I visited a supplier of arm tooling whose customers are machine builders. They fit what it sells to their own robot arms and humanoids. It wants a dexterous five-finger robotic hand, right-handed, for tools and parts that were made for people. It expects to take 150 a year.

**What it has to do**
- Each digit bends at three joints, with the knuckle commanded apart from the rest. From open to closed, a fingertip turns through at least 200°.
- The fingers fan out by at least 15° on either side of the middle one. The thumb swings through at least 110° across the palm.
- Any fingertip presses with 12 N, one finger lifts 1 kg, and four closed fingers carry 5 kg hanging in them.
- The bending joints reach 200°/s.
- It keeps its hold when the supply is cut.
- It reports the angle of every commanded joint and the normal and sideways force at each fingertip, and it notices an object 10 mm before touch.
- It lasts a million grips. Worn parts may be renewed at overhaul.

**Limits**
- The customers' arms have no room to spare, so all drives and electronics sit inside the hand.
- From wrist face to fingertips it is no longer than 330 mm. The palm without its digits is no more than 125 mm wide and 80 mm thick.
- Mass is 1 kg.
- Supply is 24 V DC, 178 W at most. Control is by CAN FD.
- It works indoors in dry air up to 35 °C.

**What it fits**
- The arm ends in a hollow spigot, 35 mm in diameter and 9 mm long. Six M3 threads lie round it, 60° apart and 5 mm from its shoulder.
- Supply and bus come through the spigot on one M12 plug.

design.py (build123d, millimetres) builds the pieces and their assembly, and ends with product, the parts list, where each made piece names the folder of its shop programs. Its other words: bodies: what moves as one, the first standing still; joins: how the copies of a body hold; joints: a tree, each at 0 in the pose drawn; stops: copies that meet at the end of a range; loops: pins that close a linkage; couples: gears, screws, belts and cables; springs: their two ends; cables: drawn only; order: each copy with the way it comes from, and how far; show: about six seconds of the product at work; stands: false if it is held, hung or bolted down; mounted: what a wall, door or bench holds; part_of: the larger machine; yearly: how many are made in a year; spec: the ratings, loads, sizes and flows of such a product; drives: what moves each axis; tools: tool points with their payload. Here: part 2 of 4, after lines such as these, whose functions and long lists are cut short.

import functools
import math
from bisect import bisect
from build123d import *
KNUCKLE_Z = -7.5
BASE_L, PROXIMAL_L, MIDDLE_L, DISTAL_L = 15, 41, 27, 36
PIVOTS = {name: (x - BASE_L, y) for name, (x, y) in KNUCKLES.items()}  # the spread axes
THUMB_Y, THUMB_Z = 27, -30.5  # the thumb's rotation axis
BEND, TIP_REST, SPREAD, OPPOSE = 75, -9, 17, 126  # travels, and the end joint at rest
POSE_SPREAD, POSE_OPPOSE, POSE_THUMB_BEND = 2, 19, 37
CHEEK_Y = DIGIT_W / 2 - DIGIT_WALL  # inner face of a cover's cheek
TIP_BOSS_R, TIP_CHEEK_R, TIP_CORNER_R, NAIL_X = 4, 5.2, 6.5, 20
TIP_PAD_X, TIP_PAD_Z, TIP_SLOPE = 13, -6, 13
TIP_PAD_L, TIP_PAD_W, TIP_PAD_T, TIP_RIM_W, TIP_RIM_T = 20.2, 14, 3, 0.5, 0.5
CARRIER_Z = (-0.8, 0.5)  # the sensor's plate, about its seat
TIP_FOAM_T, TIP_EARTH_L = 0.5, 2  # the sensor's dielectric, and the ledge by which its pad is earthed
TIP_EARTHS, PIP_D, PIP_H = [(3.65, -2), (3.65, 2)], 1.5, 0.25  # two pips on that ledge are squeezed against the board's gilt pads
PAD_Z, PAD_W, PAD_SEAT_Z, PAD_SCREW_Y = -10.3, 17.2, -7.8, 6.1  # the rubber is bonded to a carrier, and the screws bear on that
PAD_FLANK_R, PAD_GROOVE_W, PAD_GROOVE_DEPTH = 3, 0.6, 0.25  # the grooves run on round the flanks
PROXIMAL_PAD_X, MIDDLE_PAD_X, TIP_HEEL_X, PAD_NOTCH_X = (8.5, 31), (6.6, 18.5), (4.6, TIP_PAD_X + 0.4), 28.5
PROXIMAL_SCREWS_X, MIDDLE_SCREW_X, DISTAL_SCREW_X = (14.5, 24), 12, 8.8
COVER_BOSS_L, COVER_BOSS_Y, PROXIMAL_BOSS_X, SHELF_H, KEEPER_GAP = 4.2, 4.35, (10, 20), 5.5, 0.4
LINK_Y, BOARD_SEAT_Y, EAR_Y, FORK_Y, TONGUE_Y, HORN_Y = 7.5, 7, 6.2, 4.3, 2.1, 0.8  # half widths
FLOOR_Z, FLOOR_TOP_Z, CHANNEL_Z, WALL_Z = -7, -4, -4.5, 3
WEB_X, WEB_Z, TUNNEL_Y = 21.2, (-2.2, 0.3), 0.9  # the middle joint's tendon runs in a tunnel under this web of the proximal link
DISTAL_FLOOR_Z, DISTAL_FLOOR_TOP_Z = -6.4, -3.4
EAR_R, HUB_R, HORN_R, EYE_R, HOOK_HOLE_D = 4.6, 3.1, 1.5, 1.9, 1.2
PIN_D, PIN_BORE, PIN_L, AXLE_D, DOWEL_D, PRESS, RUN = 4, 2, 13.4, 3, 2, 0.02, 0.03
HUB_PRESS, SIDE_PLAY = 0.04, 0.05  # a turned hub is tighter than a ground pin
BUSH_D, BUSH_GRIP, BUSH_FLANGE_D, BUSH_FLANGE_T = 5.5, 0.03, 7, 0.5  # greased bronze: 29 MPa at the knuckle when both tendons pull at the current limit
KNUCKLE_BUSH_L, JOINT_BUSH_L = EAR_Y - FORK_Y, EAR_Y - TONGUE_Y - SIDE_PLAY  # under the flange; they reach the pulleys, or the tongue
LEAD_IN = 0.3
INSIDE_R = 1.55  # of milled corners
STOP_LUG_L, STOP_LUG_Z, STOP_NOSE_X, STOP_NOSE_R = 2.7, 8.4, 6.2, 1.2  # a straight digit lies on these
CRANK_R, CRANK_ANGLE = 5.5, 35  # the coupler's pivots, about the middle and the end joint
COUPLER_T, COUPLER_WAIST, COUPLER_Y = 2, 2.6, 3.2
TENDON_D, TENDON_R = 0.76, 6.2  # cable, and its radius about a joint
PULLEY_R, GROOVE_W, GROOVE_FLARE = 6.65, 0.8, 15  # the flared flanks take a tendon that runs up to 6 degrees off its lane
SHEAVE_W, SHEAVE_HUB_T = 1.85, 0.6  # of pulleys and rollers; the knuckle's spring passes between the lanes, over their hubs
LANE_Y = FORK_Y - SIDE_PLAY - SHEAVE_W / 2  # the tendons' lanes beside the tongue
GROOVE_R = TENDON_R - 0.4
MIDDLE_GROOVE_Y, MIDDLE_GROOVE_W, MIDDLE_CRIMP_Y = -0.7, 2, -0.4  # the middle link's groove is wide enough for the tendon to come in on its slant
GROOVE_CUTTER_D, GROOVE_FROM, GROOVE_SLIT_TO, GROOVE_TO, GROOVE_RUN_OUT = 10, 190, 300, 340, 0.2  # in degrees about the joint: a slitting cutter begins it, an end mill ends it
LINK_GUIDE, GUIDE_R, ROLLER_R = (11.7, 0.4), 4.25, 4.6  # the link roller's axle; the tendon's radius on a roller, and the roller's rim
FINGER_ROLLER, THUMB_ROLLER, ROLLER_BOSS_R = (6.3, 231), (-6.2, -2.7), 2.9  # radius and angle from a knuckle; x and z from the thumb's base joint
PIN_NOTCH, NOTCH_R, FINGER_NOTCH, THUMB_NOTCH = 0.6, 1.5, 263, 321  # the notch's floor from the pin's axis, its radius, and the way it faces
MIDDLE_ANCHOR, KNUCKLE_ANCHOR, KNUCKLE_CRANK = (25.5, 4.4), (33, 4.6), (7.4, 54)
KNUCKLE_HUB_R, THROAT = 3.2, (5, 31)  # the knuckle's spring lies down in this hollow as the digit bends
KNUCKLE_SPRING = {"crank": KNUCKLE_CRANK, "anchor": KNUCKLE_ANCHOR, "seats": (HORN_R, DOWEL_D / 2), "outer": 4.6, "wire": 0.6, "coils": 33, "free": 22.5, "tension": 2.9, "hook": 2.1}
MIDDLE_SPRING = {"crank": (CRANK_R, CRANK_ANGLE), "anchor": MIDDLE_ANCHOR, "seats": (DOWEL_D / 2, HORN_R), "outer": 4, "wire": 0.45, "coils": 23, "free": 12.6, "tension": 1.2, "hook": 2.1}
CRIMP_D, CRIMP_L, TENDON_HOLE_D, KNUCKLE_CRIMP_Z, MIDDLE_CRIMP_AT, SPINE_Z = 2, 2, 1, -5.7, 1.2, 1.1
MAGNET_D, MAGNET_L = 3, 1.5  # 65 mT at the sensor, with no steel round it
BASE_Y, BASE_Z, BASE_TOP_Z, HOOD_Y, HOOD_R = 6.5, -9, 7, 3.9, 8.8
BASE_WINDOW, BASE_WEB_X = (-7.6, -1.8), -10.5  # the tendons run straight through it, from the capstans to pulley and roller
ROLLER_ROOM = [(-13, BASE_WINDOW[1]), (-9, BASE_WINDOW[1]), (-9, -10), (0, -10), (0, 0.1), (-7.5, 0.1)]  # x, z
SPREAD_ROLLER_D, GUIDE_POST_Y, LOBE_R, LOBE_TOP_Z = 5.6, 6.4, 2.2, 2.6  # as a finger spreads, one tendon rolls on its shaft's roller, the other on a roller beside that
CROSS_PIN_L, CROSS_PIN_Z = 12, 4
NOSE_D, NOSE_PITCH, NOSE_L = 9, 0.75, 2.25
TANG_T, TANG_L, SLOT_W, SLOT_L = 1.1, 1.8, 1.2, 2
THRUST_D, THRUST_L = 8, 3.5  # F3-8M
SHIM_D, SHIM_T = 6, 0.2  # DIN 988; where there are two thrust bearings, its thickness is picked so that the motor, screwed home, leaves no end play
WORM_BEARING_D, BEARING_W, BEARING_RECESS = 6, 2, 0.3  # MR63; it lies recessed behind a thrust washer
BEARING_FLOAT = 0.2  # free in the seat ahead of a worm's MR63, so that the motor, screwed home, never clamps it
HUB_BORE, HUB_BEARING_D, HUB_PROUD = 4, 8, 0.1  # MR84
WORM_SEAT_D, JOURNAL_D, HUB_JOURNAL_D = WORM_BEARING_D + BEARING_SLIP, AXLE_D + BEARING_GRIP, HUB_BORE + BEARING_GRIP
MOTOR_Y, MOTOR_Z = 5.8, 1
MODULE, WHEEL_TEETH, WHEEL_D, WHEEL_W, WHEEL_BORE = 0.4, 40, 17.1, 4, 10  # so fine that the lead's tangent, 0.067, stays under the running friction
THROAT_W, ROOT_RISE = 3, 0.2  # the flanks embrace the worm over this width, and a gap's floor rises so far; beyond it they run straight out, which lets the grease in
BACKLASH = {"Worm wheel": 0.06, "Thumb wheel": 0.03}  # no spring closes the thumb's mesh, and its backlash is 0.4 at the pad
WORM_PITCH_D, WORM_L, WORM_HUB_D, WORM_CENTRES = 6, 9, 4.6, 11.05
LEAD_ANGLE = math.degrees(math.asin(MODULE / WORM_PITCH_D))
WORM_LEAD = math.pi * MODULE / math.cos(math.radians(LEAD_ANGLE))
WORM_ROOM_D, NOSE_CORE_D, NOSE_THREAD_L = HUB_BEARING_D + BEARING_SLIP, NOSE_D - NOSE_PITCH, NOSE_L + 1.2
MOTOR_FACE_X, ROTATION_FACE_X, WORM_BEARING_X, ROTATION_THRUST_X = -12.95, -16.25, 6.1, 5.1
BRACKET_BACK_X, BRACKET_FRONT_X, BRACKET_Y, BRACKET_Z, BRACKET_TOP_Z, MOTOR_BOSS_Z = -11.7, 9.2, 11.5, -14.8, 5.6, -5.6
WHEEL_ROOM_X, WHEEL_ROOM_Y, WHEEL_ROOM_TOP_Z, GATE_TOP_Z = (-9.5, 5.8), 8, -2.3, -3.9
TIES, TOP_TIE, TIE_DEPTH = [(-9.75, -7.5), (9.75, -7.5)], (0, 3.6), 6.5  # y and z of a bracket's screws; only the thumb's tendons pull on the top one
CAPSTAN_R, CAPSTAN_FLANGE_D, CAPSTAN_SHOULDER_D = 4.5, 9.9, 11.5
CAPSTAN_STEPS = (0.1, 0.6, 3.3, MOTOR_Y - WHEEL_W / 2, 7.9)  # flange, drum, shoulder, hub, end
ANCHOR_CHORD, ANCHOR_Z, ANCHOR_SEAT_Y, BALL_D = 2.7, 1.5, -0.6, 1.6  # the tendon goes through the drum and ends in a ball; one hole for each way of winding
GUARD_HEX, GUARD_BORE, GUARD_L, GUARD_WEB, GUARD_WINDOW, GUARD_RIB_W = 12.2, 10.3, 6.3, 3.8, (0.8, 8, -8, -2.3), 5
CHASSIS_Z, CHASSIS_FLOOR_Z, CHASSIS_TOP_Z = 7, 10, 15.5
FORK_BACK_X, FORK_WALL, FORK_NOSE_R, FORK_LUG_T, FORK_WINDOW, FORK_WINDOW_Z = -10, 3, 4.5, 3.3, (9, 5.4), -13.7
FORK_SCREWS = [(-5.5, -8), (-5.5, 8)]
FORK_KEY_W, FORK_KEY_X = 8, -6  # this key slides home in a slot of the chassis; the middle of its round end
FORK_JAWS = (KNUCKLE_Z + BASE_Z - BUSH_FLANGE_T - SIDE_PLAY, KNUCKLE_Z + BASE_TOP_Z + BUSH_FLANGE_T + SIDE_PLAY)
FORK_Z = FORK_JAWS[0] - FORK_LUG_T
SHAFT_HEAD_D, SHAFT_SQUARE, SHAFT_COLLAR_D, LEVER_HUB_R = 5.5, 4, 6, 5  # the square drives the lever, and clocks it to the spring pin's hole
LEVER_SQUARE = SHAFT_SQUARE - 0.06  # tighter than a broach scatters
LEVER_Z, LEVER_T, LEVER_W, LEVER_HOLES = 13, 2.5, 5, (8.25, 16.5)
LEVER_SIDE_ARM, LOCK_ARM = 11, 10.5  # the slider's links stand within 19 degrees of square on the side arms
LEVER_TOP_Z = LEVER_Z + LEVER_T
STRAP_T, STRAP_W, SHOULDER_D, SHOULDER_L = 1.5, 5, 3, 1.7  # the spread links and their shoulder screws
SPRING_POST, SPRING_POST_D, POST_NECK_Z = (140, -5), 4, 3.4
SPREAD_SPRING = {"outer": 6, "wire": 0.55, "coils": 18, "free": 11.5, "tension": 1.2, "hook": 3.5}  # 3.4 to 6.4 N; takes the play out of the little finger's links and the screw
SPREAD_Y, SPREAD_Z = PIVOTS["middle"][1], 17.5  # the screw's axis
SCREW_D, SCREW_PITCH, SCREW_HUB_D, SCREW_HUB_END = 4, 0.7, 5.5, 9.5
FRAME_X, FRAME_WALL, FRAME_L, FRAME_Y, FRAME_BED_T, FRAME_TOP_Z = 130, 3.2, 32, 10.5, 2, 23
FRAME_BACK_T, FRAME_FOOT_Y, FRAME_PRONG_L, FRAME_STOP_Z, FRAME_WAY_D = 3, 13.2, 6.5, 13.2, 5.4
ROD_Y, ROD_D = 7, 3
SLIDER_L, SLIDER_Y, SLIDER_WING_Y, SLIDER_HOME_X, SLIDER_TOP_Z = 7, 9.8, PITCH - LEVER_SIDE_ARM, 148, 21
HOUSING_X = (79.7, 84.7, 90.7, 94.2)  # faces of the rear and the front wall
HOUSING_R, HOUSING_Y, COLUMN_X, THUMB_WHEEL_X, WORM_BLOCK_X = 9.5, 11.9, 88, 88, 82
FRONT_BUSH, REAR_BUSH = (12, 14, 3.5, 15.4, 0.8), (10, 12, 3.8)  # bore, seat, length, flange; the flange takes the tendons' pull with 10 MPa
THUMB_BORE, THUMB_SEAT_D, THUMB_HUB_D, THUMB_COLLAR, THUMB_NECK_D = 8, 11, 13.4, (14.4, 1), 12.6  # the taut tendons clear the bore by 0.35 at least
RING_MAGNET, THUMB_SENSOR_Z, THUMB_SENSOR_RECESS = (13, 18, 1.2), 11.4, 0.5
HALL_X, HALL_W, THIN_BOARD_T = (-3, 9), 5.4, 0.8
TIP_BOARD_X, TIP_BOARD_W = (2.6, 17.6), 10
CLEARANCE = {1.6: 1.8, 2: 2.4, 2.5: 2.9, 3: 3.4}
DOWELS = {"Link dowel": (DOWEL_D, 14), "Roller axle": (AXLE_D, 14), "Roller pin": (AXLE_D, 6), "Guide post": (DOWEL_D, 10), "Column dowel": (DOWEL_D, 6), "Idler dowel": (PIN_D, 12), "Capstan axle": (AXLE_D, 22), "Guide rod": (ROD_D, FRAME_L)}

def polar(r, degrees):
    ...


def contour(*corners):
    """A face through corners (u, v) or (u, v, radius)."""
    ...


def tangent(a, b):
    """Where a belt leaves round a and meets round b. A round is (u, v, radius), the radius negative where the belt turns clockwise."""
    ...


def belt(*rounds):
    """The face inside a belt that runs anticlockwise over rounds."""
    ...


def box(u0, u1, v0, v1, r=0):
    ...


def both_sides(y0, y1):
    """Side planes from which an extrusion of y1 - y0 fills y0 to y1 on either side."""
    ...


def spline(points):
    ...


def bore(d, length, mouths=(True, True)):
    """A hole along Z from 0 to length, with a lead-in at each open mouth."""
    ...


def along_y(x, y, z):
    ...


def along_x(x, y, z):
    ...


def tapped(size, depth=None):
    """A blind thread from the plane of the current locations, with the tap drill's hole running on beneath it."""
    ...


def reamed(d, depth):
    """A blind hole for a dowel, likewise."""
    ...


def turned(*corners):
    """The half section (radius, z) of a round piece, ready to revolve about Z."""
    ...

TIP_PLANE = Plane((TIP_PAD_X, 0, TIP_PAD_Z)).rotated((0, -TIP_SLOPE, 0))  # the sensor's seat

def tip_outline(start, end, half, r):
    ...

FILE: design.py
def pad_block(span, underside, screws, grooves=()):
    """The rubber on a digit's palm side: a grooved profile with rounded flanks, and holes for the screws' heads."""
    (start, end), low, edge = span, min(corner[1] for corner in underside), PAD_SEAT_Z - 0.4

    def section(x, inset=0.0):
        half, z, r = PAD_W / 2 + 0.05 - inset, low - 0.02 + inset, PAD_FLANK_R - inset
        return Plane.YZ.offset(x) * contour((-half, 0), (-half, z, r), (half, z, r), (half, 0))

    with BuildPart() as ribbed:
        loft([section(0), *(section(x + side * PAD_GROOVE_W / 2, 0 if side else PAD_GROOVE_DEPTH) for x in grooves for side in (-1, 0, 1)), section(end + 1)], ruled=True)
    with BuildPart() as pad:
        extrude(Plane.XZ * contour((end, edge), (end, PAD_SEAT_Z), (start, PAD_SEAT_Z), (start, edge), *underside), amount=PAD_W / 2, both=True)
        add(ribbed.part, mode=Mode.INTERSECT)
        with Locations(*[(x, y, PAD_SEAT_Z) for x in screws for y in (-PAD_SCREW_Y, PAD_SCREW_Y)]):
            Hole(1.7, PAD_SEAT_Z - low + 1)
    return pad.part


def pad_carrier(span, top, screws):
    """The plate that a pad is bonded to; they come off together."""
    with BuildPart() as plate:
        extrude(Plane.XY.offset(PAD_SEAT_Z) * box(*span, -PAD_W / 2, PAD_W / 2), amount=top - PAD_SEAT_Z)
        with Locations(*[(x, y, top) for x in screws for y in (-PAD_SCREW_Y, PAD_SCREW_Y)]):
            Hole(CLEARANCE[1.6] / 2)
    return plate.part


def notched(part):
    with BuildPart() as pad:
        add(part)
        extrude(Plane.XY.offset(FLOOR_Z) * box(PAD_NOTCH_X, 36, -FORK_Y, FORK_Y, 1.5), amount=-8, mode=Mode.SUBTRACT)  # the middle link folds into this notch
    return pad.part


def make_proximal_pad():
    return notched(pad_block(PROXIMAL_PAD_X, [(11.5, PAD_Z, 3), (28.5, PAD_Z, 3)], PROXIMAL_SCREWS_X, [13.25 + 2 * k for k in range(8)]))


def make_thumb_pad():
    return notched(pad_block(PROXIMAL_PAD_X, [(12, -13.4, 2.5), (23.5, -13.4, 6)], PROXIMAL_SCREWS_X, [13.4 + 1.2 * k for k in range(8)]))


def make_middle_pad():
    return pad_block(MIDDLE_PAD_X, [(9, PAD_Z, 1.5), (16, PAD_Z, 1.5)], [MIDDLE_SCREW_X], (9.8, 14.4))


def make_tip_heel():
    return pad_block(TIP_HEEL_X, [(7.2, PAD_Z, 1.5), (11.6, PAD_Z, 2)], [DISTAL_SCREW_X], (10.9,))


KNUCKLE_CRIMP = (LINK_GUIDE[0] + GUIDE_R, LANE_Y)  # the knuckle's tendon comes over its roller and ends under the link's floor


def make_proximal_carrier():
    with BuildPart() as carrier:
        add(notched(pad_carrier(PROXIMAL_PAD_X, FLOOR_Z, PROXIMAL_SCREWS_X)))
        with Locations((*KNUCKLE_CRIMP, FLOOR_Z)):
            Hole(CRIMP_D / 2 + 0.2)
    return carrier.part


def make_middle_carrier():
    return pad_carrier(MIDDLE_PAD_X, FLOOR_Z, [MIDDLE_SCREW_X])


def make_tip_carrier():
    with BuildPart() as carrier:
        add(pad_carrier(TIP_HEEL_X, DISTAL_FLOOR_Z, [DISTAL_SCREW_X]))
        extrude(TIP_PLANE.offset(CARRIER_Z[0]) * tip_outline(-2.4, TIP_PAD_L + 1.1, CHEEK_Y - 0.2, TIP_CORNER_R - 0.8), amount=CARRIER_Z[1] - CARRIER_Z[0])
        extrude(TIP_PLANE * box(TIP_BOARD_X[0] + 0.8, TIP_BOARD_X[1] - 2.4, -4, 4, 1), amount=1, both=True, mode=Mode.SUBTRACT)  # for the sensor's chip and lead
    return carrier.part


def tip_recess(start):
    return box(start, TIP_BOARD_X[1] + 0.1, -TIP_BOARD_W / 2 - 0.1, TIP_BOARD_W / 2 + 0.1, 1.5)


def make_tip_pad():
    """Of carbon-loaded, conductive rubber: it is the earthed plate that a touch presses or slides toward the board's seven electrodes. Switched off earth, it is the electrode for proximity."""
    outline = lambda rim: contour((0.7, -TIP_PAD_W / 2 - rim, 2.6), (0.4 + TIP_PAD_L + rim, -TIP_PAD_W / 2 - rim, 5.2 + rim), (0.4 + TIP_PAD_L + rim, TIP_PAD_W / 2 + rim, 5.2 + rim), (0.7, TIP_PAD_W / 2 + rim, 2.6))
    with BuildPart() as pad:
        extrude(outline(0), amount=-TIP_PAD_T)
        fillet(pad.edges().group_by(Axis.Z)[0], TIP_PAD_T - TIP_RIM_T - 0.1)
        extrude(outline(TIP_RIM_W), amount=-TIP_RIM_T)
        extrude(tip_recess(TIP_BOARD_X[0] - 0.1), amount=-THIN_BOARD_T, mode=Mode.SUBTRACT)  # for the sensor's board and foam
        extrude(tip_recess(TIP_BOARD_X[0] + TIP_EARTH_L - 0.1), amount=-THIN_BOARD_T - TIP_FOAM_T, mode=Mode.SUBTRACT)
        with BuildSketch(Plane.XY.offset(-THIN_BOARD_T)):
            with Locations(*TIP_EARTHS):
                Circle(PIP_D / 2)
        extrude(amount=PIP_H, taper=30)
    return pad.part


def make_tip_foam():
    with BuildPart() as foam:
        extrude(box(TIP_BOARD_X[0] + TIP_EARTH_L, TIP_BOARD_X[1], -TIP_BOARD_W / 2, TIP_BOARD_W / 2, 1.5), amount=TIP_FOAM_T)
    return foam.part


# ---- Links

CRANK = polar(CRANK_R, CRANK_ANGLE)  # the coupler's rear pivot, from the middle joint
HORN = polar(*KNUCKLE_CRANK)  # the eye for the knuckle's spring, from the knuckle
TIP_CRANK = polar(CRANK_R, CRANK_ANGLE + BEND - 180 + TIP_REST)  # its front pivot, on the distal link
TIP_CRANK_AT_REST = Vector(MIDDLE_L, 0) + Vector(polar(CRANK_R, CRANK_ANGLE + BEND - 180))
COUPLER_L = (TIP_CRANK_AT_REST - Vector(CRANK)).length
PROXIMAL_CRANK = (PROXIMAL_L + CRANK[0], CRANK[1])
PROXIMAL_FLOOR_X, DISTAL_FLOOR_X, WING_X = (11, 31), (4.5, 16), (7, 17)
EAR_END_X, DISTAL_EAR_END_X, DISTAL_NOSE_X = 4.05, 6.3, 28
KNUCKLE_ROLLER = polar(*FINGER_ROLLER)
KNUCKLE_EAR, PROXIMAL_HEEL = (0, 0, EAR_R), (10, FLOOR_Z + 2, 2)  # the flank between these rounds is the stop of the bent knuckle


def cross_hole(d, x, z, half, mouths=(True, True)):
    return along_y(x, -half, z) * bore(d, 2 * half, mouths)


def make_proximal_link():
    r = INSIDE_R
    with BuildPart() as link:
        extrude(Plane.XZ * belt(KNUCKLE_EAR, PROXIMAL_HEEL, (31, FLOOR_Z + 2, 2), (PROXIMAL_L, 0, EAR_R), (*PROXIMAL_CRANK, EYE_R), (*KNUCKLE_ANCHOR, EYE_R), (26, WALL_Z + 4, -4),
                                (STOP_LUG_L + r, WALL_Z + r, -r), (STOP_LUG_L - 1.2, STOP_LUG_Z - 1.2, 1.2), (0, STOP_LUG_Z, 0), (-r, 6, -r)), amount=LINK_Y, both=True)
        with BuildSketch(*both_sides(EAR_Y, LINK_Y)):
            add([box(-8, EAR_END_X, -9, 9), box(PROXIMAL_L - EAR_END_X, PROXIMAL_L + 8, -9, 9)])
        extrude(amount=LINK_Y - EAR_Y, mode=Mode.SUBTRACT)
        with BuildSketch(*both_sides(BOARD_SEAT_Y, LINK_Y)):  # pockets that centre the Hall boards' chips on the joints; the harness lies in those opposite
            with Locations((0, 0), (PROXIMAL_L, 0)):
                RectangleRounded(2 * HALL_X[1] + 0.1, HALL_W + 0.1, r)
        extrude(amount=LINK_Y - BOARD_SEAT_Y, mode=Mode.SUBTRACT)
        extrude(Plane.XY.offset(WEB_Z[1]) * box(-9, 50, -FORK_Y, FORK_Y), amount=14, mode=Mode.SUBTRACT)
        extrude(Plane.XY.offset(CHANNEL_Z) * box(-12, WEB_X, -FORK_Y, FORK_Y, 2.6), amount=14, mode=Mode.SUBTRACT)
        extrude(Plane.XY.offset(WEB_Z[0]) * box(-9, 50, -FORK_Y, TUNNEL_Y), amount=-9, mode=Mode.SUBTRACT)
        with BuildSketch(Plane.XY.offset(WEB_Z[1])):
            add([box(-12, PROXIMAL_FLOOR_X[0], -FORK_Y, FORK_Y, 2.6), box(PROXIMAL_FLOOR_X[1], 54, -FORK_Y, FORK_Y, 2.6)])
        extrude(amount=-9, mode=Mode.SUBTRACT)
        add([cross_hole(BUSH_D, x, 0, EAR_Y) for x in (0, PROXIMAL_L)], mode=Mode.SUBTRACT)
        add([cross_hole(AXLE_D - PRESS, *LINK_GUIDE, LINK_Y), cross_hole(DOWEL_D - PRESS, *KNUCKLE_ANCHOR, LINK_Y), cross_hole(DOWEL_D + RUN, *PROXIMAL_CRANK, EAR_Y)], mode=Mode.SUBTRACT)
        with Locations(*[(PROXIMAL_SCREWS_X[0], y, WALL_Z) for y in (-PAD_SCREW_Y, PAD_SCREW_Y)]):
            Hole(CLEARANCE[1.6] / 2)
        with Locations(*[Location((PROXIMAL_SCREWS_X[1], y, FLOOR_Z), (180, 0, 0)) for y in (-PAD_SCREW_Y, PAD_SCREW_Y)]):
            add(tapped(1.6), mode=Mode.SUBTRACT)
        with Locations(Location((*KNUCKLE_CRIMP, FLOOR_Z), (180, 0, 0))):
            CounterBoreHole(TENDON_HOLE_D / 2, CRIMP_D / 2, KNUCKLE_CRIMP_Z - FLOOR_Z, 3)
    return link.part


def groove_mill(angle):
    """Where the end mill stands whose rear edge cuts the groove's floor at an angle."""
    x, z = polar(GROOVE_R, angle)
    return x + MIDDLE_GROOVE_W / 2, MIDDLE_GROOVE_Y, z


def tendon_groove():
    """What a slitting cutter takes on its way round the middle joint, and an end mill beyond it."""
    r, front = GROOVE_CUTTER_D / 2, groove_mill(GROOVE_TO)[0] + GROOVE_RUN_OUT
    with BuildPart() as groove:
        with BuildSketch(Plane.XZ.offset(-MIDDLE_GROOVE_Y)):
            SlotArc(Edge.make_circle(GROOVE_R + r, start_angle=GROOVE_FROM, end_angle=GROOVE_SLIT_TO), 2 * r)
        extrude(amount=MIDDLE_GROOVE_W / 2, both=True)
        for k in range(-1, 4):
            x, y, z = groove_mill(GROOVE_SLIT_TO + (GROOVE_TO - GROOVE_SLIT_TO) * k / 3)
            with BuildSketch(Plane.XY.offset(z)):
                with Locations(((x + front) / 2, y)):
                    SlotCenterToCenter(front - x, MIDDLE_GROOVE_W - 0.02)
        loft()
    return groove.part


GROOVE_END = polar(TENDON_R, GROOVE_TO)
MIDDLE_CRIMP = Pos(GROOVE_END[0], MIDDLE_CRIMP_Y, GROOVE_END[1]) * Rot(0, 360 - GROOVE_TO, 0) * Pos(0, 0, MIDDLE_CRIMP_AT)  # its hole runs straight on from the groove
STOP_NOSE = Vector(MIDDLE_L, 0) + Vector(STOP_NOSE_X, DISTAL_FLOOR_TOP_Z + STOP_NOSE_R).rotate(Axis.Z, -TIP_REST)  # lies on the distal link's floor


def make_middle_link():
    x, z = MIDDLE_ANCHOR
    with BuildPart() as link:
        extrude(Plane.XZ * belt((-6.4, -0.1, 0.5), (0, 0, -FLOOR_Z - 0.15), (1.5, FLOOR_Z + 1, 1), (WING_X[1] - 0.5, FLOOR_Z + 1, 1), (21.9, -3.8, -2.2), (MIDDLE_L, 0, -DISTAL_FLOOR_TOP_Z), (STOP_NOSE.X, STOP_NOSE.Y, STOP_NOSE_R),
                                (x, z, HORN_R), (x - HORN_R - INSIDE_R + 0.3, SPINE_Z + INSIDE_R, -INSIDE_R), (4.6, SPINE_Z + 2, -2), (0, 0, HUB_R)), amount=LINK_Y, both=True)
        with BuildSketch(*both_sides(TONGUE_Y, LINK_Y)):  # all but the wings for the pad
            add(box(-9, 36, -9, 9))
            add(box(*WING_X, -9, FLOOR_TOP_Z), mode=Mode.SUBTRACT)
        extrude(amount=LINK_Y - TONGUE_Y, mode=Mode.SUBTRACT)
        with BuildSketch(*both_sides(HORN_Y, TONGUE_Y)):
            add(box(x - 4, x + 8, HUB_R - 0.2, 9))
        extrude(amount=TONGUE_Y - HORN_Y, mode=Mode.SUBTRACT)
        add(tendon_groove(), mode=Mode.SUBTRACT)
        add([cross_hole(PIN_D - PRESS, u, 0, TONGUE_Y) for u in (0, MIDDLE_L)], mode=Mode.SUBTRACT)
        add(along_y(x, 0, z) * Solid.make_cylinder(HOOK_HOLE_D / 2, 4, Plane.XY.offset(-2)), mode=Mode.SUBTRACT)
        with Locations(MIDDLE_CRIMP * Pos(0, 0, 5)):
            CounterBoreHole(TENDON_HOLE_D / 2 + 0.05, CRIMP_D / 2, 5, 5 + MIDDLE_CRIMP_AT + 0.3)
        with Locations(*[(MIDDLE_SCREW_X, y, FLOOR_TOP_Z) for y in (-PAD_SCREW_Y, PAD_SCREW_Y)]):
            Hole(CLEARANCE[1.6] / 2, 4)
    return link.part


def under_sensor(x):
    """Height of the distal link's sloping underside, on which the sensor's plate lies."""
    return TIP_PAD_Z + CARRIER_Z[1] / math.cos(math.radians(TIP_SLOPE)) + (x - TIP_PAD_X) * math.tan(math.radians(TIP_SLOPE))


DISTAL_NOSE, DISTAL_SEAT = (DISTAL_NOSE_X - 1.5, -0.8, 1), [(DISTAL_SCREW_X + side * (COVER_BOSS_L / 2 + 0.05), DISTAL_FLOOR_TOP_Z + INSIDE_R, -INSIDE_R) for side in (1, -1)]
DISTAL_WALL = tangent(DISTAL_NOSE, DISTAL_SEAT[0])  # the sloping top of its walls
DISTAL_WALL_RISE = (DISTAL_WALL[0].Y - DISTAL_WALL[1].Y) / (DISTAL_WALL[0].X - DISTAL_WALL[1].X)


def make_distal_link():
    r = INSIDE_R
    knee = TIP_PAD_X - (under_sensor(TIP_PAD_X) - DISTAL_FLOOR_Z) / math.tan(math.radians(TIP_SLOPE))
    with BuildPart() as link:
        extrude(Plane.XZ * belt((0, 0, EAR_R), (*TIP_CRANK, EYE_R), (4.4, DISTAL_FLOOR_Z - r, -r), (knee, DISTAL_FLOOR_Z, 0), (DISTAL_NOSE_X, under_sensor(DISTAL_NOSE_X), 0), DISTAL_NOSE, *DISTAL_SEAT), amount=LINK_Y, both=True)
        with BuildSketch(*both_sides(EAR_Y, LINK_Y)):
            add(box(-8, DISTAL_EAR_END_X, -9, 9))
        extrude(amount=LINK_Y - EAR_Y, mode=Mode.SUBTRACT)
        extrude(Plane.XY.offset(DISTAL_FLOOR_TOP_Z) * box(-9, 32, -FORK_Y, FORK_Y), amount=10, mode=Mode.SUBTRACT)
        with BuildSketch():
            add([box(-12, DISTAL_FLOOR_X[0], -FORK_Y, FORK_Y, r), box(DISTAL_FLOOR_X[1], 36, -FORK_Y, FORK_Y, r)])
        extrude(amount=-9, mode=Mode.SUBTRACT)
        add([cross_hole(BUSH_D, 0, 0, EAR_Y), cross_hole(DOWEL_D + RUN, *TIP_CRANK, EAR_Y)], mode=Mode.SUBTRACT)
        with Locations(*[(DISTAL_SCREW_X, y, DISTAL_FLOOR_TOP_Z) for y in (-PAD_SCREW_Y, PAD_SCREW_Y)]):
            Hole(CLEARANCE[1.6] / 2, 4)
    return link.part


def bend_stop(z):
    """Where, at a height, the proximal link's flank lies when the knuckle is fully bent."""
    a, b = (point.rotate(Axis.Z, -BEND) for point in tangent(KNUCKLE_EAR, PROXIMAL_HEEL))
    return a.X + (b.X - a.X) * (z - a.Y) / (b.Y - a.Y)


def make_finger_base():
    """In the knuckle's frame. The link's lugs stop on the ends of its hood, and the link's flank on the front of its floor."""
    rear, r = -BASE_L - BASE_Y - 1, INSIDE_R
    with BuildPart() as plan:
        with BuildSketch():  # round about the spread axis
            SlotCenterToCenter(2 * BASE_L, 2 * BASE_Y)
        extrude(amount=10, both=True)
        lobes = [[(-BASE_L, side * GUIDE_POST_Y, LOBE_R), (4.3 - BASE_L, side * (BASE_Y + 3.05), -3.1), (0, side * (BASE_Y - 0.05), 0)] for side in (-1, 1)]
        extrude(Plane.XY.offset(LOBE_TOP_Z) * belt((-BASE_L, 0, BASE_Y - 0.2), *lobes[0], *lobes[1][::-1]), amount=-12)
    with BuildPart() as base:
        extrude(Plane.XZ * belt((rear, BASE_TOP_Z, 0), (rear, BASE_Z, 0), (bend_stop(BASE_Z), BASE_Z, 0), (*KNUCKLE_ROLLER, ROLLER_BOSS_R), (0, 0, KNUCKLE_HUB_R), (*polar(*THROAT), -r), (*HORN, HORN_R),
                                (0, 0, HOOD_R), (-6, BASE_TOP_Z + r, -r)), amount=10, both=True)
        add(plan.part, mode=Mode.INTERSECT)
        with BuildSketch(*both_sides(HOOD_Y, 10)):
            add(box(0, 8, -10, 10))
        extrude(amount=10 - HOOD_Y, mode=Mode.SUBTRACT)
        with BuildSketch(*both_sides(TONGUE_Y, 10)):  # the tendons' lanes
            Circle(PULLEY_R + 0.3)
            add([box(rear - 1, 0, *BASE_WINDOW), contour((bend_stop(-10), -10), (2, -10), (2, 0), (bend_stop(0), 0))])
        extrude(amount=10 - TONGUE_Y, mode=Mode.SUBTRACT)
        extrude(Plane.XZ.offset(TONGUE_Y) * contour(*ROLLER_ROOM), amount=10, mode=Mode.SUBTRACT)
        extrude(Plane.XZ * box(rear - 2, BASE_WEB_X, *BASE_WINDOW, r), amount=TONGUE_Y, both=True, mode=Mode.SUBTRACT)  # room for the spread roller
        with BuildSketch(*both_sides(HORN_Y, BASE_Y)):  # room for the spring's hook
            with Locations(HORN):
                Circle(HORN_R + 0.3)
            add(box(HORN[0], HORN[0] + 4, HORN[1] - HORN_R - 0.3, HOOD_R))
        extrude(amount=BASE_Y - HORN_Y, mode=Mode.SUBTRACT)
        add([cross_hole(PIN_D - PRESS, 0, 0, TONGUE_Y), cross_hole(AXLE_D - PRESS, *KNUCKLE_ROLLER, TONGUE_Y, (True, False)), cross_hole(DOWEL_D, -BASE_L, CROSS_PIN_Z, BASE_Y, (False, False))], mode=Mode.SUBTRACT)
        add(along_y(HORN[0], 0, HORN[1]) * Solid.make_cylinder(HOOK_HOLE_D / 2, 4, Plane.XY.offset(-2)), mode=Mode.SUBTRACT)
        add(Pos(-BASE_L, 0, BASE_Z) * bore(PIN_D, BASE_TOP_Z - BASE_Z, (False, True)), mode=Mode.SUBTRACT)
        with Locations(*[Location((-BASE_L, y, BASE_Z), (180, 0, 0)) for y in (-GUIDE_POST_Y, GUIDE_POST_Y)]):
            add(reamed(DOWEL_D - PRESS, DOWELS["Guide post"][1]), mode=Mode.SUBTRACT)
    return base.part

def make_coupler():
    with BuildPart() as plate:
        with BuildSketch():
            add(belt((0, 0, EYE_R), (3, -COUPLER_WAIST / 2 - 2, -2), (COUPLER_L - 3, -COUPLER_WAIST / 2 - 2, -2), (COUPLER_L, 0, EYE_R), (COUPLER_L - 3, COUPLER_WAIST / 2 + 2, -2), (3, COUPLER_WAIST / 2 + 2, -2)))
            with Locations((0, 0), (COUPLER_L, 0)):
                Circle((DOWEL_D - PRESS) / 2, mode=Mode.SUBTRACT)
        extrude(amount=COUPLER_T)
    return plate.part


def make_joint_pin():
    """Of a steel that leaves the field of the sensor's magnet alone."""
    r = PIN_D / 2
    with BuildPart() as pin:
        revolve(turned((PIN_BORE / 2, 0), (r - LEAD_IN, 0), (r, LEAD_IN), (r, PIN_L), (MAGNET_D / 2 + 0.025, PIN_L), (MAGNET_D / 2 + 0.025, PIN_L - MAGNET_L), (PIN_BORE / 2, PIN_L - MAGNET_L)), Axis.Z)
    return pin.part


def make_knuckle_pin():
    """Solid, with a notch that faces +X for the middle joint's tendon. The press holds it by that notch, and its magnet's end goes in first."""
    r, seat = PIN_D / 2, MAGNET_D / 2 + 0.025
    with BuildPart() as pin:
        revolve(turned((0, 0), (r - LEAD_IN, 0), (r, LEAD_IN), (r, PIN_L - LEAD_IN), (r - LEAD_IN / 2, PIN_L), (seat, PIN_L), (seat, PIN_L - MAGNET_L), (0, PIN_L - MAGNET_L)), Axis.Z)
        with BuildSketch(Plane.XZ):
            with Locations((PIN_NOTCH + NOTCH_R, PIN_L / 2 - LANE_Y)):
                Circle(NOTCH_R)
        extrude(amount=PIN_D, both=True, mode=Mode.SUBTRACT)
    return pin.part


def plain_bush(shaft_d, seat_d, length, flange_d=0, flange_t=0):
    """It is pressed in along -Z; a flange stands on z = 0."""
    r, outside = (shaft_d + RUN) / 2, (seat_d + BUSH_GRIP) / 2
    flange = [(flange_d / 2, 0), (flange_d / 2, flange_t)] if flange_d else []
    with BuildPart() as bush:
        revolve(turned((r, -length), (outside - 0.2, -length), (outside, 0.2 - length), (outside, 0), *flange, (r, flange_t)), Axis.Z)
    return bush.part


BUSHES = {"Knuckle bush": (PIN_D, BUSH_D, KNUCKLE_BUSH_L, BUSH_FLANGE_D, BUSH_FLANGE_T), "Joint bush": (PIN_D, BUSH_D, JOINT_BUSH_L, BUSH_FLANGE_D, BUSH_FLANGE_T), "Front bush": FRONT_BUSH, "Rear bush": REAR_BUSH}


def make_knuckle_bush():
    return plain_bush(*BUSHES["Knuckle bush"])


def make_joint_bush():
    return plain_bush(*BUSHES["Joint bush"])


def make_front_bush():
    return plain_bush(*BUSHES["Front bush"])


def make_rear_bush():
    return plain_bush(*BUSHES["Rear bush"])


def sheave(pin_d, play, rim_r, root_r, length):
    """A grooved rim, and a hub on one side of it."""
    a, b, hub, flare = (SHEAVE_W - GROOVE_W) / 2, (SHEAVE_W + GROOVE_W) / 2, pin_d / 2 + SHEAVE_HUB_T, (rim_r - root_r) * math.tan(math.radians(GROOVE_FLARE))
    with BuildPart() as part:
        revolve(turned((0, 0), (rim_r, 0), (rim_r, a - flare), (root_r, a), (root_r, b), (rim_r, b + flare), (rim_r, SHEAVE_W), (hub, SHEAVE_W), (hub, length), (0, length)), Axis.Z)
        add(bore(pin_d + play, length, (False, True)), mode=Mode.SUBTRACT)
    return part.part


SHORT_HUB, LONG_HUB = FORK_Y - TONGUE_Y - 2 * SIDE_PLAY, FORK_Y - 2 * SIDE_PLAY  # beside a tongue; to the channel's middle
SHEAVES = {"Pulley": (PIN_D, RUN, PULLEY_R, GROOVE_R, SHORT_HUB), "Link roller": (AXLE_D, -PRESS, ROLLER_R, GUIDE_R - 0.4, LONG_HUB),
           "Knuckle roller": (AXLE_D, RUN, ROLLER_R, GUIDE_R - 0.4, SHORT_HUB), "Thumb sheave": (AXLE_D, RUN, PULLEY_R, GROOVE_R, LONG_HUB)}


def make_pulley():
    return sheave(*SHEAVES["Pulley"])


def make_link_roller():
    """It is fast on its axle: the knuckle's tendon ends just behind it, and lies still on it."""
    return sheave(*SHEAVES["Link roller"])


def make_knuckle_roller():
    return sheave(*SHEAVES["Knuckle roller"])


def make_thumb_sheave():
    """Hub to hub with the thumb's link roller; it turns the middle joint's tendon along the link."""
    return sheave(*SHEAVES["Thumb sheave"])


SPREAD_ROLLER_L = BASE_WINDOW[1] - BASE_WINDOW[0] - 2 * SIDE_PLAY


def plain_roller(pin_d):
    with BuildPart() as roller:
        Cylinder(SPREAD_ROLLER_D / 2, SPREAD_ROLLER_L, align=(Align.CENTER, Align.CENTER, Align.MIN))
        add(bore(pin_d + RUN, SPREAD_ROLLER_L, (False, True)), mode=Mode.SUBTRACT)
    return roller.part


def make_spread_roller():
    return plain_roller(PIN_D)


def make_guide_roller():
    return plain_roller(DOWEL_D)


def spring_ends(spring, bend):
    """A return spring's ends in the frame of the link that carries its anchor: from the crank of the link before, to the anchor."""
    radius, angle = spring["crank"]
    crank, anchor = Vector(polar(radius, angle + bend)), Vector(spring["anchor"])
    way = (anchor - crank).normalized()
    return [Vector(p.X, 0, p.Y) for p in (crank + way * spring["seats"][0], anchor - way * spring["seats"][1])]


def spring_length(spring, bend):
    start, end = spring_ends(spring, bend)
    return (end - start).length


def extension_spring(spring, length):
    with BuildPart() as part:
        with BuildSketch():
            Circle(spring["outer"] / 2)
            Circle(spring["outer"] / 2 - spring["wire"], mode=Mode.SUBTRACT)
        extrude(amount=length)
    return part.part


def make_return_spring():
    return extension_spring(MIDDLE_SPRING, spring_length(MIDDLE_SPRING, 0))


def make_knuckle_spring():
    return extension_spring(KNUCKLE_SPRING, spring_length(KNUCKLE_SPRING, 0))


def make_thumb_spring():
    return extension_spring(KNUCKLE_SPRING, spring_length(KNUCKLE_SPRING, POSE_THUMB_BEND))


# ---- Worm drives

HUB_START = NOSE_L + THRUST_L  # of a worm or screw, from its motor's face
# A tendon always pushes its worm onto the thrust bearing at the motor's nose. The thumb's rotation is loaded both ways, and has a second one ahead of its worm.
WORM_SEATS = {"Worm": (MOTOR_FACE_X, WORM_BEARING_X, WORM_BEARING_X, BRACKET_FRONT_X),
              "Rotation worm": (ROTATION_FACE_X, ROTATION_THRUST_X + THRUST_L, ROTATION_THRUST_X + THRUST_L + BEARING_RECESS, HOUSING_Y)}  # motor's face, end of the room, front bearing, end of the wall
WORM_SHOULDERS = {"Worm": (AXLE_D + 0.8, WORM_BEARING_X), "Rotation worm": (WORM_HUB_D, ROTATION_THRUST_X - SHIM_T)}  # diameter, end
GUARD_RIB_Z = GUARD_HEX / 2 + 0.1 - WORM_CENTRES


def worm_seat(worm):
    """The room for a motor's nose, its worm and the worm's bearings, along Z about the worm's middle."""
    face, floor, bearing_x, wall = WORM_SEATS[worm]
    nose, room, seat, end = NOSE_D / 2, WORM_ROOM_D / 2, WORM_SEAT_D / 2, bearing_x + BEARING_W + BEARING_FLOAT
    return Solid.revolve(turned((0, face), (nose, face), (nose, face + NOSE_THREAD_L), (room, face + NOSE_THREAD_L), (room, floor), (seat, floor), (seat, end), (WORM_HUB_D / 2, end), (WORM_HUB_D / 2, wall), (0, wall)), 360, Axis.Z)


def make_motor_bracket():
    with BuildPart() as bracket:
        extrude(Plane.XY.offset(BRACKET_Z) * box(BRACKET_BACK_X, BRACKET_FRONT_X, -BRACKET_Y, BRACKET_Y), amount=BRACKET_TOP_Z - BRACKET_Z)
        extrude(Plane.XY.offset(MOTOR_BOSS_Z) * box(MOTOR_FACE_X, BRACKET_BACK_X, -BRACKET_Y, BRACKET_Y), amount=BRACKET_TOP_Z - MOTOR_BOSS_Z)
        room, gate = box(*WHEEL_ROOM_X, -WHEEL_ROOM_Y, WHEEL_ROOM_Y, INSIDE_R), box(0, BRACKET_FRONT_X + 1, -WHEEL_ROOM_Y, WHEEL_ROOM_Y)
        for outline in (room, gate):
            extrude(Plane.XY.offset(GUARD_RIB_Z) * outline, amount=BRACKET_Z, mode=Mode.SUBTRACT)
        for y in ((-WHEEL_ROOM_Y, -GUARD_RIB_W / 2), (GUARD_RIB_W / 2, WHEEL_ROOM_Y)):  # higher over each wheel
            extrude(Plane.XY.offset(WHEEL_ROOM_TOP_Z) * box(*WHEEL_ROOM_X, *y, INSIDE_R), amount=BRACKET_Z, mode=Mode.SUBTRACT)
            extrude(Plane.XY.offset(GATE_TOP_Z) * box(0, BRACKET_FRONT_X + 1, *y), amount=BRACKET_Z, mode=Mode.SUBTRACT)
        add([along_x(0, y, 0) * worm_seat("Worm") for y in (-MOTOR_Y, MOTOR_Y)], mode=Mode.SUBTRACT)
        add(cross_hole(AXLE_D - PRESS, 0, -WORM_CENTRES, BRACKET_Y, (False, True)), mode=Mode.SUBTRACT)
        with Locations(*[along_x(BRACKET_FRONT_X, y, z) for y, z in (*TIES, TOP_TIE)]):
            add(tapped(2, TIE_DEPTH), mode=Mode.SUBTRACT)
    return bracket.part


WORM_TIP_R, WORM_ROOT_R = WORM_PITCH_D / 2 + MODULE, WORM_PITCH_D / 2 - 1.25 * MODULE
FLANK = math.tan(math.radians(20))
WORM_ROOT_W = WORM_LEAD / 2 - 2.5 * MODULE * FLANK


def tang_slot(start):
    """Across the end of a worm or screw that begins at a place on Z."""
    return Solid.extrude(Plane.XY.offset(start) * box(-SCREW_HUB_D, SCREW_HUB_D, -SLOT_W / 2, SLOT_W / 2), (0, 0, SLOT_L))


def worm_shaft(piece):
    (face, _, bearing_x, _), (shoulder_d, shoulder) = WORM_SEATS[piece], WORM_SHOULDERS[piece]
    hub, journal, seat, start, end = WORM_HUB_D / 2, JOURNAL_D / 2, HUB_JOURNAL_D / 2, face + HUB_START, bearing_x + BEARING_W
    collar = start + HUB_PROUD + BEARING_W
    top = WORM_ROOT_W / 2 + (WORM_TIP_R + 0.1 - WORM_ROOT_R) * FLANK
    gap = turned((WORM_ROOT_R, -WORM_ROOT_W / 2), (WORM_TIP_R + 0.1, -top), (WORM_TIP_R + 0.1, top), (WORM_ROOT_R, WORM_ROOT_W / 2))
    turn = Solid.sweep(gap, Wire([Edge.make_helix(WORM_LEAD, WORM_LEAD, WORM_PITCH_D / 2)]), is_frenet=True)
    with BuildPart() as worm:
        revolve(turned((0, start), (seat, start), (seat, collar), (hub, collar), (hub, -WORM_L / 2), (WORM_TIP_R, -WORM_L / 2), (WORM_TIP_R, WORM_L / 2), (shoulder_d / 2, WORM_L / 2), (shoulder_d / 2, shoulder), (journal, shoulder),
                       (journal, end - LEAD_IN), (journal - LEAD_IN, end), (0, end)), Axis.Z)
        add(tang_slot(start), mode=Mode.SUBTRACT)
        for k in range(-4, 5):
            add(Pos(0, 0, (k - 0.25) * WORM_LEAD) * turn, mode=Mode.SUBTRACT, clean=False)
    return worm.part


def make_worm():
    return worm_shaft("Worm")


def make_rotation_worm():
    return worm_shaft("Rotation worm")


WHEEL_PITCH_R = WHEEL_TEETH * WORM_LEAD / (2 * math.pi)
THROAT_R, HOB_R = WORM_PITCH_D / 2 - MODULE, WORM_PITCH_D / 2 + 1.25 * MODULE  # about the worm's axis: the tips of the wheel's teeth, and their roots


def tooth_gap(backlash):
    """What the worm's thread sweeps out of the wheel as the two roll together; it lies on +X."""

    def flank(r, z, side):
        angles = []
        for a in (k / 200 for k in range(-100, 101)):
            depth = WORM_CENTRES - r * math.cos(a)
            if math.hypot(depth, z) <= HOB_R:
                thread = WORM_LEAD * math.atan2(z, depth) / math.tau + side * (WORM_LEAD / 4 + backlash / 2 - (math.hypot(depth, z) - WORM_PITCH_D / 2) * FLANK)
                angles.append(side * (a + (thread - r * math.sin(a)) / WHEEL_PITCH_R))
        return side * math.degrees(max(angles))

    sections, top, run_out = [], WHEEL_D / 2 + 0.1, (WHEEL_W - THROAT_W) / 2 + 0.1
    for z in (THROAT_W * k / 4 for k in range(-2, 3)):
        foot, root = WORM_CENTRES - math.sqrt(HOB_R**2 - z * z) + 0.1, WORM_CENTRES - HOB_R + ROOT_RISE * (2 * z / THROAT_W) ** 2
        left, right = ([Vector(*polar(r, flank(r, z, side)), z) for r in (foot + (top - foot) * k / 3 for k in range(4))] for side in (1, -1))
        corners = [left[0], *(Vector(*polar(root, flank(foot - 0.09, z, side)), z) for side in (1, -1)), right[0]]
        sections.append(Wire([spline(right), Edge.make_line(right[-1], left[-1]), spline(left[::-1]), *(Edge.make_line(a, b) for a, b in zip(corners, corners[1:]))]))
    twist = math.degrees(run_out * math.tan(math.radians(LEAD_ANGLE)) / WHEEL_PITCH_R)
    return Solid.make_loft(sections) + [Solid.make_loft([end, Pos(0, 0, side * run_out) * Rot(0, 0, side * twist) * end], ruled=True) for side, end in ((-1, sections[0]), (1, sections[-1]))]


def throated_wheel(piece, seat_d, hub=None):
    start, end = hub or (-WHEEL_W / 2, WHEEL_W / 2)
    with BuildPart() as wheel:
        Cylinder(WHEEL_D / 2, WHEEL_W)
        Torus(WORM_CENTRES, THROAT_R, mode=Mode.SUBTRACT)
        with PolarLocations(0, WHEEL_TEETH, 180 / WHEEL_TEETH):
            add(tooth_gap(BACKLASH[piece]), mode=Mode.SUBTRACT)
        if hub:
            with Locations((0, 0, start)):
                Cylinder(THUMB_HUB_D / 2, end - start, align=(Align.CENTER, Align.CENTER, Align.MIN))
        add(Pos(0, 0, start) * bore(seat_d - HUB_PRESS, end - start, (False, True)), mode=Mode.SUBTRACT)
    return wheel.part


def make_worm_wheel():
    return throated_wheel("Worm wheel", WHEEL_BORE)


THUMB_HUB = (HOUSING_X[1] + SIDE_PLAY - THUMB_WHEEL_X, HOUSING_X[2] - SIDE_PLAY - THUMB_WHEEL_X)


def make_thumb_wheel():
    """Its hub fills the housing's slot, so that the teeth lie under the worm and the shaft is pressed in up to its shoulder."""
    return throated_wheel("Thumb wheel", THUMB_SEAT_D, THUMB_HUB)


CAPSTAN_DRUM_R = CAPSTAN_R - 0.4


def make_capstan():
    flange, drum, shoulder, hub, end = CAPSTAN_STEPS
    with BuildPart() as capstan:
        revolve(turned((0, flange), (CAPSTAN_FLANGE_D / 2, flange), (CAPSTAN_FLANGE_D / 2, drum), (CAPSTAN_DRUM_R, drum), (CAPSTAN_DRUM_R, shoulder), (CAPSTAN_SHOULDER_D / 2, shoulder), (CAPSTAN_SHOULDER_D / 2, hub),
                       (WHEEL_BORE / 2, hub), (WHEEL_BORE / 2, end - LEAD_IN), (WHEEL_BORE / 2 - LEAD_IN, end), (0, end)), Axis.Z)
        add(Pos(0, 0, flange) * bore(AXLE_D + RUN, end - flange, (False, True)), mode=Mode.SUBTRACT)
        with Locations(*[along_y(x, CAPSTAN_DRUM_R, ANCHOR_Z) for x in (-ANCHOR_CHORD, ANCHOR_CHORD)]):
            CounterBoreHole(TENDON_HOLE_D / 2, BALL_D / 2 + 0.05, CAPSTAN_DRUM_R - ANCHOR_SEAT_Y, 2 * CAPSTAN_DRUM_R)
    return capstan.part


def make_drum_guard():
    """About the capstans' axis, along Z. Each tendon leaves by a window that is open to its own end."""
    with BuildPart() as guard:
        with BuildSketch():
            RegularPolygon(GUARD_HEX / 2, 6, major_radius=False)
            Circle(GUARD_BORE / 2, mode=Mode.SUBTRACT)
        extrude(amount=GUARD_L / 2, both=True)
        for side in (-1, 1):
            extrude(Plane.XY.offset(side * GUARD_WEB / 2) * box(*GUARD_WINDOW), amount=side * GUARD_L, mode=Mode.SUBTRACT)
    return guard.part


# ---- Knuckle forks and spread drive


def make_knuckle_fork():
    """About the spread axis, at the hand's heights."""
    wall, key = FORK_BACK_X + FORK_WALL, FORK_KEY_W / 2 - RUN / 2
    with BuildPart() as fork:
        extrude(Plane.XZ * contour((FORK_BACK_X, FORK_Z), (FORK_NOSE_R, FORK_Z), (FORK_NOSE_R, FORK_JAWS[0]), (wall, FORK_JAWS[0]), (wall, FORK_JAWS[1]), (FORK_NOSE_R, FORK_JAWS[1]), (FORK_NOSE_R, CHASSIS_Z), (FORK_BACK_X, CHASSIS_Z)), amount=BRACKET_Y, both=True)
        extrude(contour((FORK_BACK_X, -BRACKET_Y), (-3, -BRACKET_Y, 4), (FORK_NOSE_R, -key - 1), (FORK_NOSE_R, key + 1), (-3, BRACKET_Y, 4), (FORK_BACK_X, BRACKET_Y)), amount=25, both=True, mode=Mode.INTERSECT)
        with BuildSketch(Plane.XY.offset(CHASSIS_Z)):
            add(box(FORK_KEY_X, FORK_NOSE_R, -key, key))
            with Locations((FORK_KEY_X, 0)):
                Circle(key)
        extrude(amount=CHASSIS_FLOOR_Z - CHASSIS_Z)
        with Locations((0, 0, CHASSIS_FLOOR_Z)):
            Hole(BUSH_D / 2, CHASSIS_FLOOR_Z - FORK_Z)
        with Locations(*[(x, y, CHASSIS_Z) for x, y in FORK_SCREWS]):
            Hole(1.25, CHASSIS_Z - FORK_JAWS[1])  # M2.5
        with BuildSketch(Plane.YZ.offset(FORK_BACK_X)):
            with Locations((0, FORK_WINDOW_Z)):
                RectangleRounded(*FORK_WINDOW, INSIDE_R)
        extrude(amount=FORK_WALL, mode=Mode.SUBTRACT)
        with Locations(*[along_x(wall, y, MOTOR_Z + z) for y, z in TIES]):
            Hole(CLEARANCE[2] / 2, FORK_WALL)
    return fork.part


SHAFT_D, SHAFT_FOOT_Z, SHAFT_CONE_Z = PIN_D - 0.01, FORK_Z + 0.2 + MAGNET_L, (LEVER_Z - 2.2, LEVER_Z - 0.8)


def make_spread_shaft():
    r, head, collar, foot = SHAFT_D / 2, SHAFT_HEAD_D / 2, SHAFT_COLLAR_D / 2, SHAFT_FOOT_Z
    with BuildPart() as shaft:
        revolve(turned((0, foot), (r - LEAD_IN, foot), (r, foot + LEAD_IN), (r, SHAFT_CONE_Z[0]), (collar, SHAFT_CONE_Z[1]), (collar, LEVER_Z), (head, LEVER_Z), (head, LEVER_TOP_Z - LEAD_IN),
                       (head - LEAD_IN, LEVER_TOP_Z), (0, LEVER_TOP_Z)), Axis.Z)
        with BuildSketch(Plane.XY.offset(LEVER_Z)):
            Circle(collar)
            Rectangle(SHAFT_SQUARE, SHAFT_SQUARE, mode=Mode.SUBTRACT)
        extrude(amount=LEVER_T, mode=Mode.SUBTRACT)
        add(cross_hole(DOWEL_D, 0, KNUCKLE_Z + CROSS_PIN_Z, PIN_D, (False, False)), mode=Mode.SUBTRACT)  # for the spring pin
    return shaft.part


LEVER_THREADS = [(0, LEVER_SIDE_ARM), *((-x, 0) for x in LEVER_HOLES)]


def lever_plate(outline, threads=()):
    with BuildPart() as lever:
        with BuildSketch():
            add(outline)
            Rectangle(LEVER_SQUARE, LEVER_SQUARE, mode=Mode.SUBTRACT)
            for place in threads:
                with Locations(place):
                    Circle(1, mode=Mode.SUBTRACT)  # M2
        extrude(amount=LEVER_T)
    return lever.part


def make_spread_lever():
    """A bell crank; the index finger's lies the other way up."""
    end = LEVER_W / 2
    return lever_plate(belt((0, 0, LEVER_HUB_R), (0, LEVER_SIDE_ARM, end), (-end - 3, end + 3, -3), (-LEVER_HOLES[-1], 0, end)), LEVER_THREADS)


def make_lock_lever():
    end = LEVER_W / 2
    return lever_plate(belt((0, 0, LEVER_HUB_R), (-6.5, end + 3, -3), (-LOCK_ARM, 0, end), (-6.5, -end - 3, -3)))


def lever_hole(finger, hole, angle):
    return Vector(PIVOTS[finger]) - Vector(polar(LEVER_HOLES[hole], angle))


def side_hole(finger, angle):
    """The end of the side arm, which points toward the middle finger."""
    return Vector(PIVOTS[finger]) + Vector(polar(LEVER_SIDE_ARM, angle + math.copysign(90, SPREAD_Y - PIVOTS[finger][1])))


SLIDER_STRAP_L = PIVOTS["index"][0] - SLIDER_HOME_X
LITTLE_STRAP_L = (lever_hole("ring", 1, 0) - lever_hole("little", 0, 0)).length


def slider_x(spread):
    tip = side_hole("index", spread)
    return tip.X - math.sqrt(SLIDER_STRAP_L**2 - (tip.Y - SPREAD_Y - SLIDER_WING_Y) ** 2)


def little_angle(spread):
    reach = lever_hole("ring", 1, -spread) - Vector(PIVOTS["little"])
    corner = math.acos((reach.length**2 + LEVER_HOLES[0] ** 2 - LITTLE_STRAP_L**2) / (2 * reach.length * LEVER_HOLES[0]))
    return math.degrees(math.atan2(reach.Y, reach.X) + corner) - 180


def spread_spring_ends():
    """From the post on the little finger's lever to the one on the chassis."""
    start, end = (Vector(p.X, p.Y, LEVER_TOP_Z + POST_NECK_Z) for p in (lever_hole("little", 1, little_angle(POSE_SPREAD)), Vector(SPRING_POST)))
    seat = (end - start).normalized() * SPRING_POST_D / 2
    return start + seat, end - seat


SPREAD_SPRING_L = math.dist(*spread_spring_ends())


def make_spread_spring():
    return extension_spring(SPREAD_SPRING, SPREAD_SPRING_L)


def spread_link(length):
    with BuildPart() as strap:
        with BuildSketch():
            with Locations((length / 2, 0)):
                SlotCenterToCenter(length, STRAP_W)
            with Locations((0, 0), (length, 0)):
                Circle((SHOULDER_D + RUN) / 2, mode=Mode.SUBTRACT)
        extrude(amount=STRAP_T)
    return strap.part


def make_slider_link():
    return spread_link(SLIDER_STRAP_L)


def make_little_link():
    return spread_link(LITTLE_STRAP_L)


FRAME_FEET = [(x, y) for x in (2.5, FRAME_L - 5) for y in (-FRAME_FOOT_Y, FRAME_FOOT_Y)]
FRAME_THRUST_X = FRAME_L - FRAME_WALL
FRAME_STOPS = (slider_x(0) - SLIDER_L / 2 - FRAME_X, slider_x(SPREAD) + SLIDER_L / 2 - FRAME_X)


def make_spread_frame():
    """From its motor face, at the hand's heights. The steps in its bed stop the slider, and its prongs hold the middle finger's lever straight."""
    bed, lock, (closed, spread) = CHASSIS_FLOOR_Z + FRAME_BED_T, PIVOTS["middle"][0] - LOCK_ARM - FRAME_X, FRAME_STOPS
    with BuildPart() as frame:
        extrude(Plane.XZ * contour((0, CHASSIS_FLOOR_Z), (FRAME_L + FRAME_PRONG_L, CHASSIS_FLOOR_Z), (FRAME_L + FRAME_PRONG_L, LEVER_TOP_Z), (FRAME_L, LEVER_TOP_Z), (FRAME_L, FRAME_TOP_Z), (FRAME_THRUST_X, FRAME_TOP_Z),
                                   (FRAME_THRUST_X, FRAME_STOP_Z), (spread, FRAME_STOP_Z), (spread, bed), (closed, bed), (closed, FRAME_STOP_Z), (FRAME_BACK_T, FRAME_STOP_Z), (FRAME_BACK_T, FRAME_TOP_Z), (0, FRAME_TOP_Z)), amount=FRAME_Y, both=True)
        with BuildSketch(Plane.XY.offset(CHASSIS_FLOOR_Z)):  # clear of the fork's screws
            add([box(FRAME_L, FRAME_L + FRAME_PRONG_L, side * (LEVER_W / 2 + 3), side * FRAME_Y) for side in (-1, 1)])
        extrude(amount=LEVER_TOP_Z - CHASSIS_FLOOR_Z, mode=Mode.SUBTRACT)
        with BuildSketch(Plane.XY.offset(CHASSIS_FLOOR_Z)):
            with Locations(*[(x, 0) for x, y in FRAME_FEET[::2]]):
                SlotCenterToCenter(2 * FRAME_FOOT_Y, 5, rotation=90)
        extrude(amount=FRAME_BED_T)
        with BuildSketch(Plane.XY.offset(bed)):
            with Locations((lock + 5, 0)):
                SlotCenterToCenter(10, LEVER_W + 0.1)
        extrude(amount=LEVER_TOP_Z - bed, mode=Mode.SUBTRACT)
        with Locations(*[(x, y, bed) for x, y in FRAME_FEET]):
            Hole(CLEARANCE[2] / 2, FRAME_BED_T)
        with Locations(along_x(0, 0, SPREAD_Z)):
            Cylinder(NOSE_D / 2, FRAME_BACK_T, align=(Align.CENTER, Align.CENTER, Align.MIN), mode=Mode.SUBTRACT)
        with Locations(along_x(FRAME_THRUST_X, 0, SPREAD_Z)):
            add(bore(WORM_SEAT_D, BEARING_RECESS + BEARING_W, (False, False)), mode=Mode.SUBTRACT)
            add(bore(FRAME_WAY_D, FRAME_WALL, (False, False)), mode=Mode.SUBTRACT)
        add([along_x(0, y, SPREAD_Z) * bore(ROD_D - PRESS, FRAME_L, (True, False)) for y in (-ROD_Y, ROD_Y)], mode=Mode.SUBTRACT)
    return frame.part


SCREW_SHOULDER_X, SCREW_END_X = FRAME_THRUST_X - THRUST_L - SHIM_T, FRAME_THRUST_X + BEARING_RECESS + BEARING_W


def make_spread_screw():
    """Along Z from the frame's motor face; it lies between two thrust bearings."""
    r, hub, journal = SCREW_D / 2, SCREW_HUB_D / 2, JOURNAL_D / 2
    with BuildPart() as screw:
        revolve(turned((0, HUB_START), (hub, HUB_START), (hub, SCREW_HUB_END), (r, SCREW_HUB_END), (r, SCREW_SHOULDER_X), (journal, SCREW_SHOULDER_X), (journal, SCREW_END_X - LEAD_IN), (journal - LEAD_IN, SCREW_END_X),
                       (0, SCREW_END_X)), Axis.Z)
        add(tang_slot(HUB_START), mode=Mode.SUBTRACT)
    return screw.part


SLIDER_Z = CHASSIS_FLOOR_Z + FRAME_BED_T + 0.3


def make_spread_slider():
    wing = SLIDER_WING_Y + 2.7
    with BuildPart() as slider:
        extrude(Plane.XY.offset(SLIDER_Z) * box(-SLIDER_L / 2, SLIDER_L / 2, -wing, wing, 2.5), amount=LEVER_TOP_Z - SLIDER_Z)
        extrude(Plane.XY.offset(SLIDER_Z) * box(-SLIDER_L / 2, SLIDER_L / 2, -SLIDER_Y, SLIDER_Y), amount=SLIDER_TOP_Z - SLIDER_Z)
        with Locations(along_x(SLIDER_L / 2, 0, SPREAD_Z)):
            Hole(SCREW_D / 2, SLIDER_L)
        add([along_x(-SLIDER_L / 2, y, SPREAD_Z) * bore(ROD_D + RUN, SLIDER_L, (False, True)) for y in (-ROD_Y, ROD_Y)], mode=Mode.SUBTRACT)
        with Locations(*[(0, y, LEVER_TOP_Z) for y in (-SLIDER_WING_Y, SLIDER_WING_Y)]):
            Hole(1, LEVER_TOP_Z - SLIDER_Z)  # M2
    return slider.part


# ---- Thumb rotation

COLUMN_TOP_Z, COLUMN_DOWEL_DEPTH = CHASSIS_Z - THUMB_Z, 3.5
REAR_SEAT_X = HOUSING_X[1] - REAR_BUSH[2]
THUMB_WORM = Pos(THUMB_WHEEL_X, 0, WORM_CENTRES) * Rot(0, 0, 90)  # the frame of the worm that turns the thumb
THUMB_SENSOR = along_x(HOUSING_X[3] - THUMB_SENSOR_RECESS, 0, THUMB_SENSOR_Z) * Rot(0, 0, 180)
COLUMN_TIES = [(y, MOTOR_Z + z - THUMB_Z) for y, z in (*TIES, TOP_TIE)]
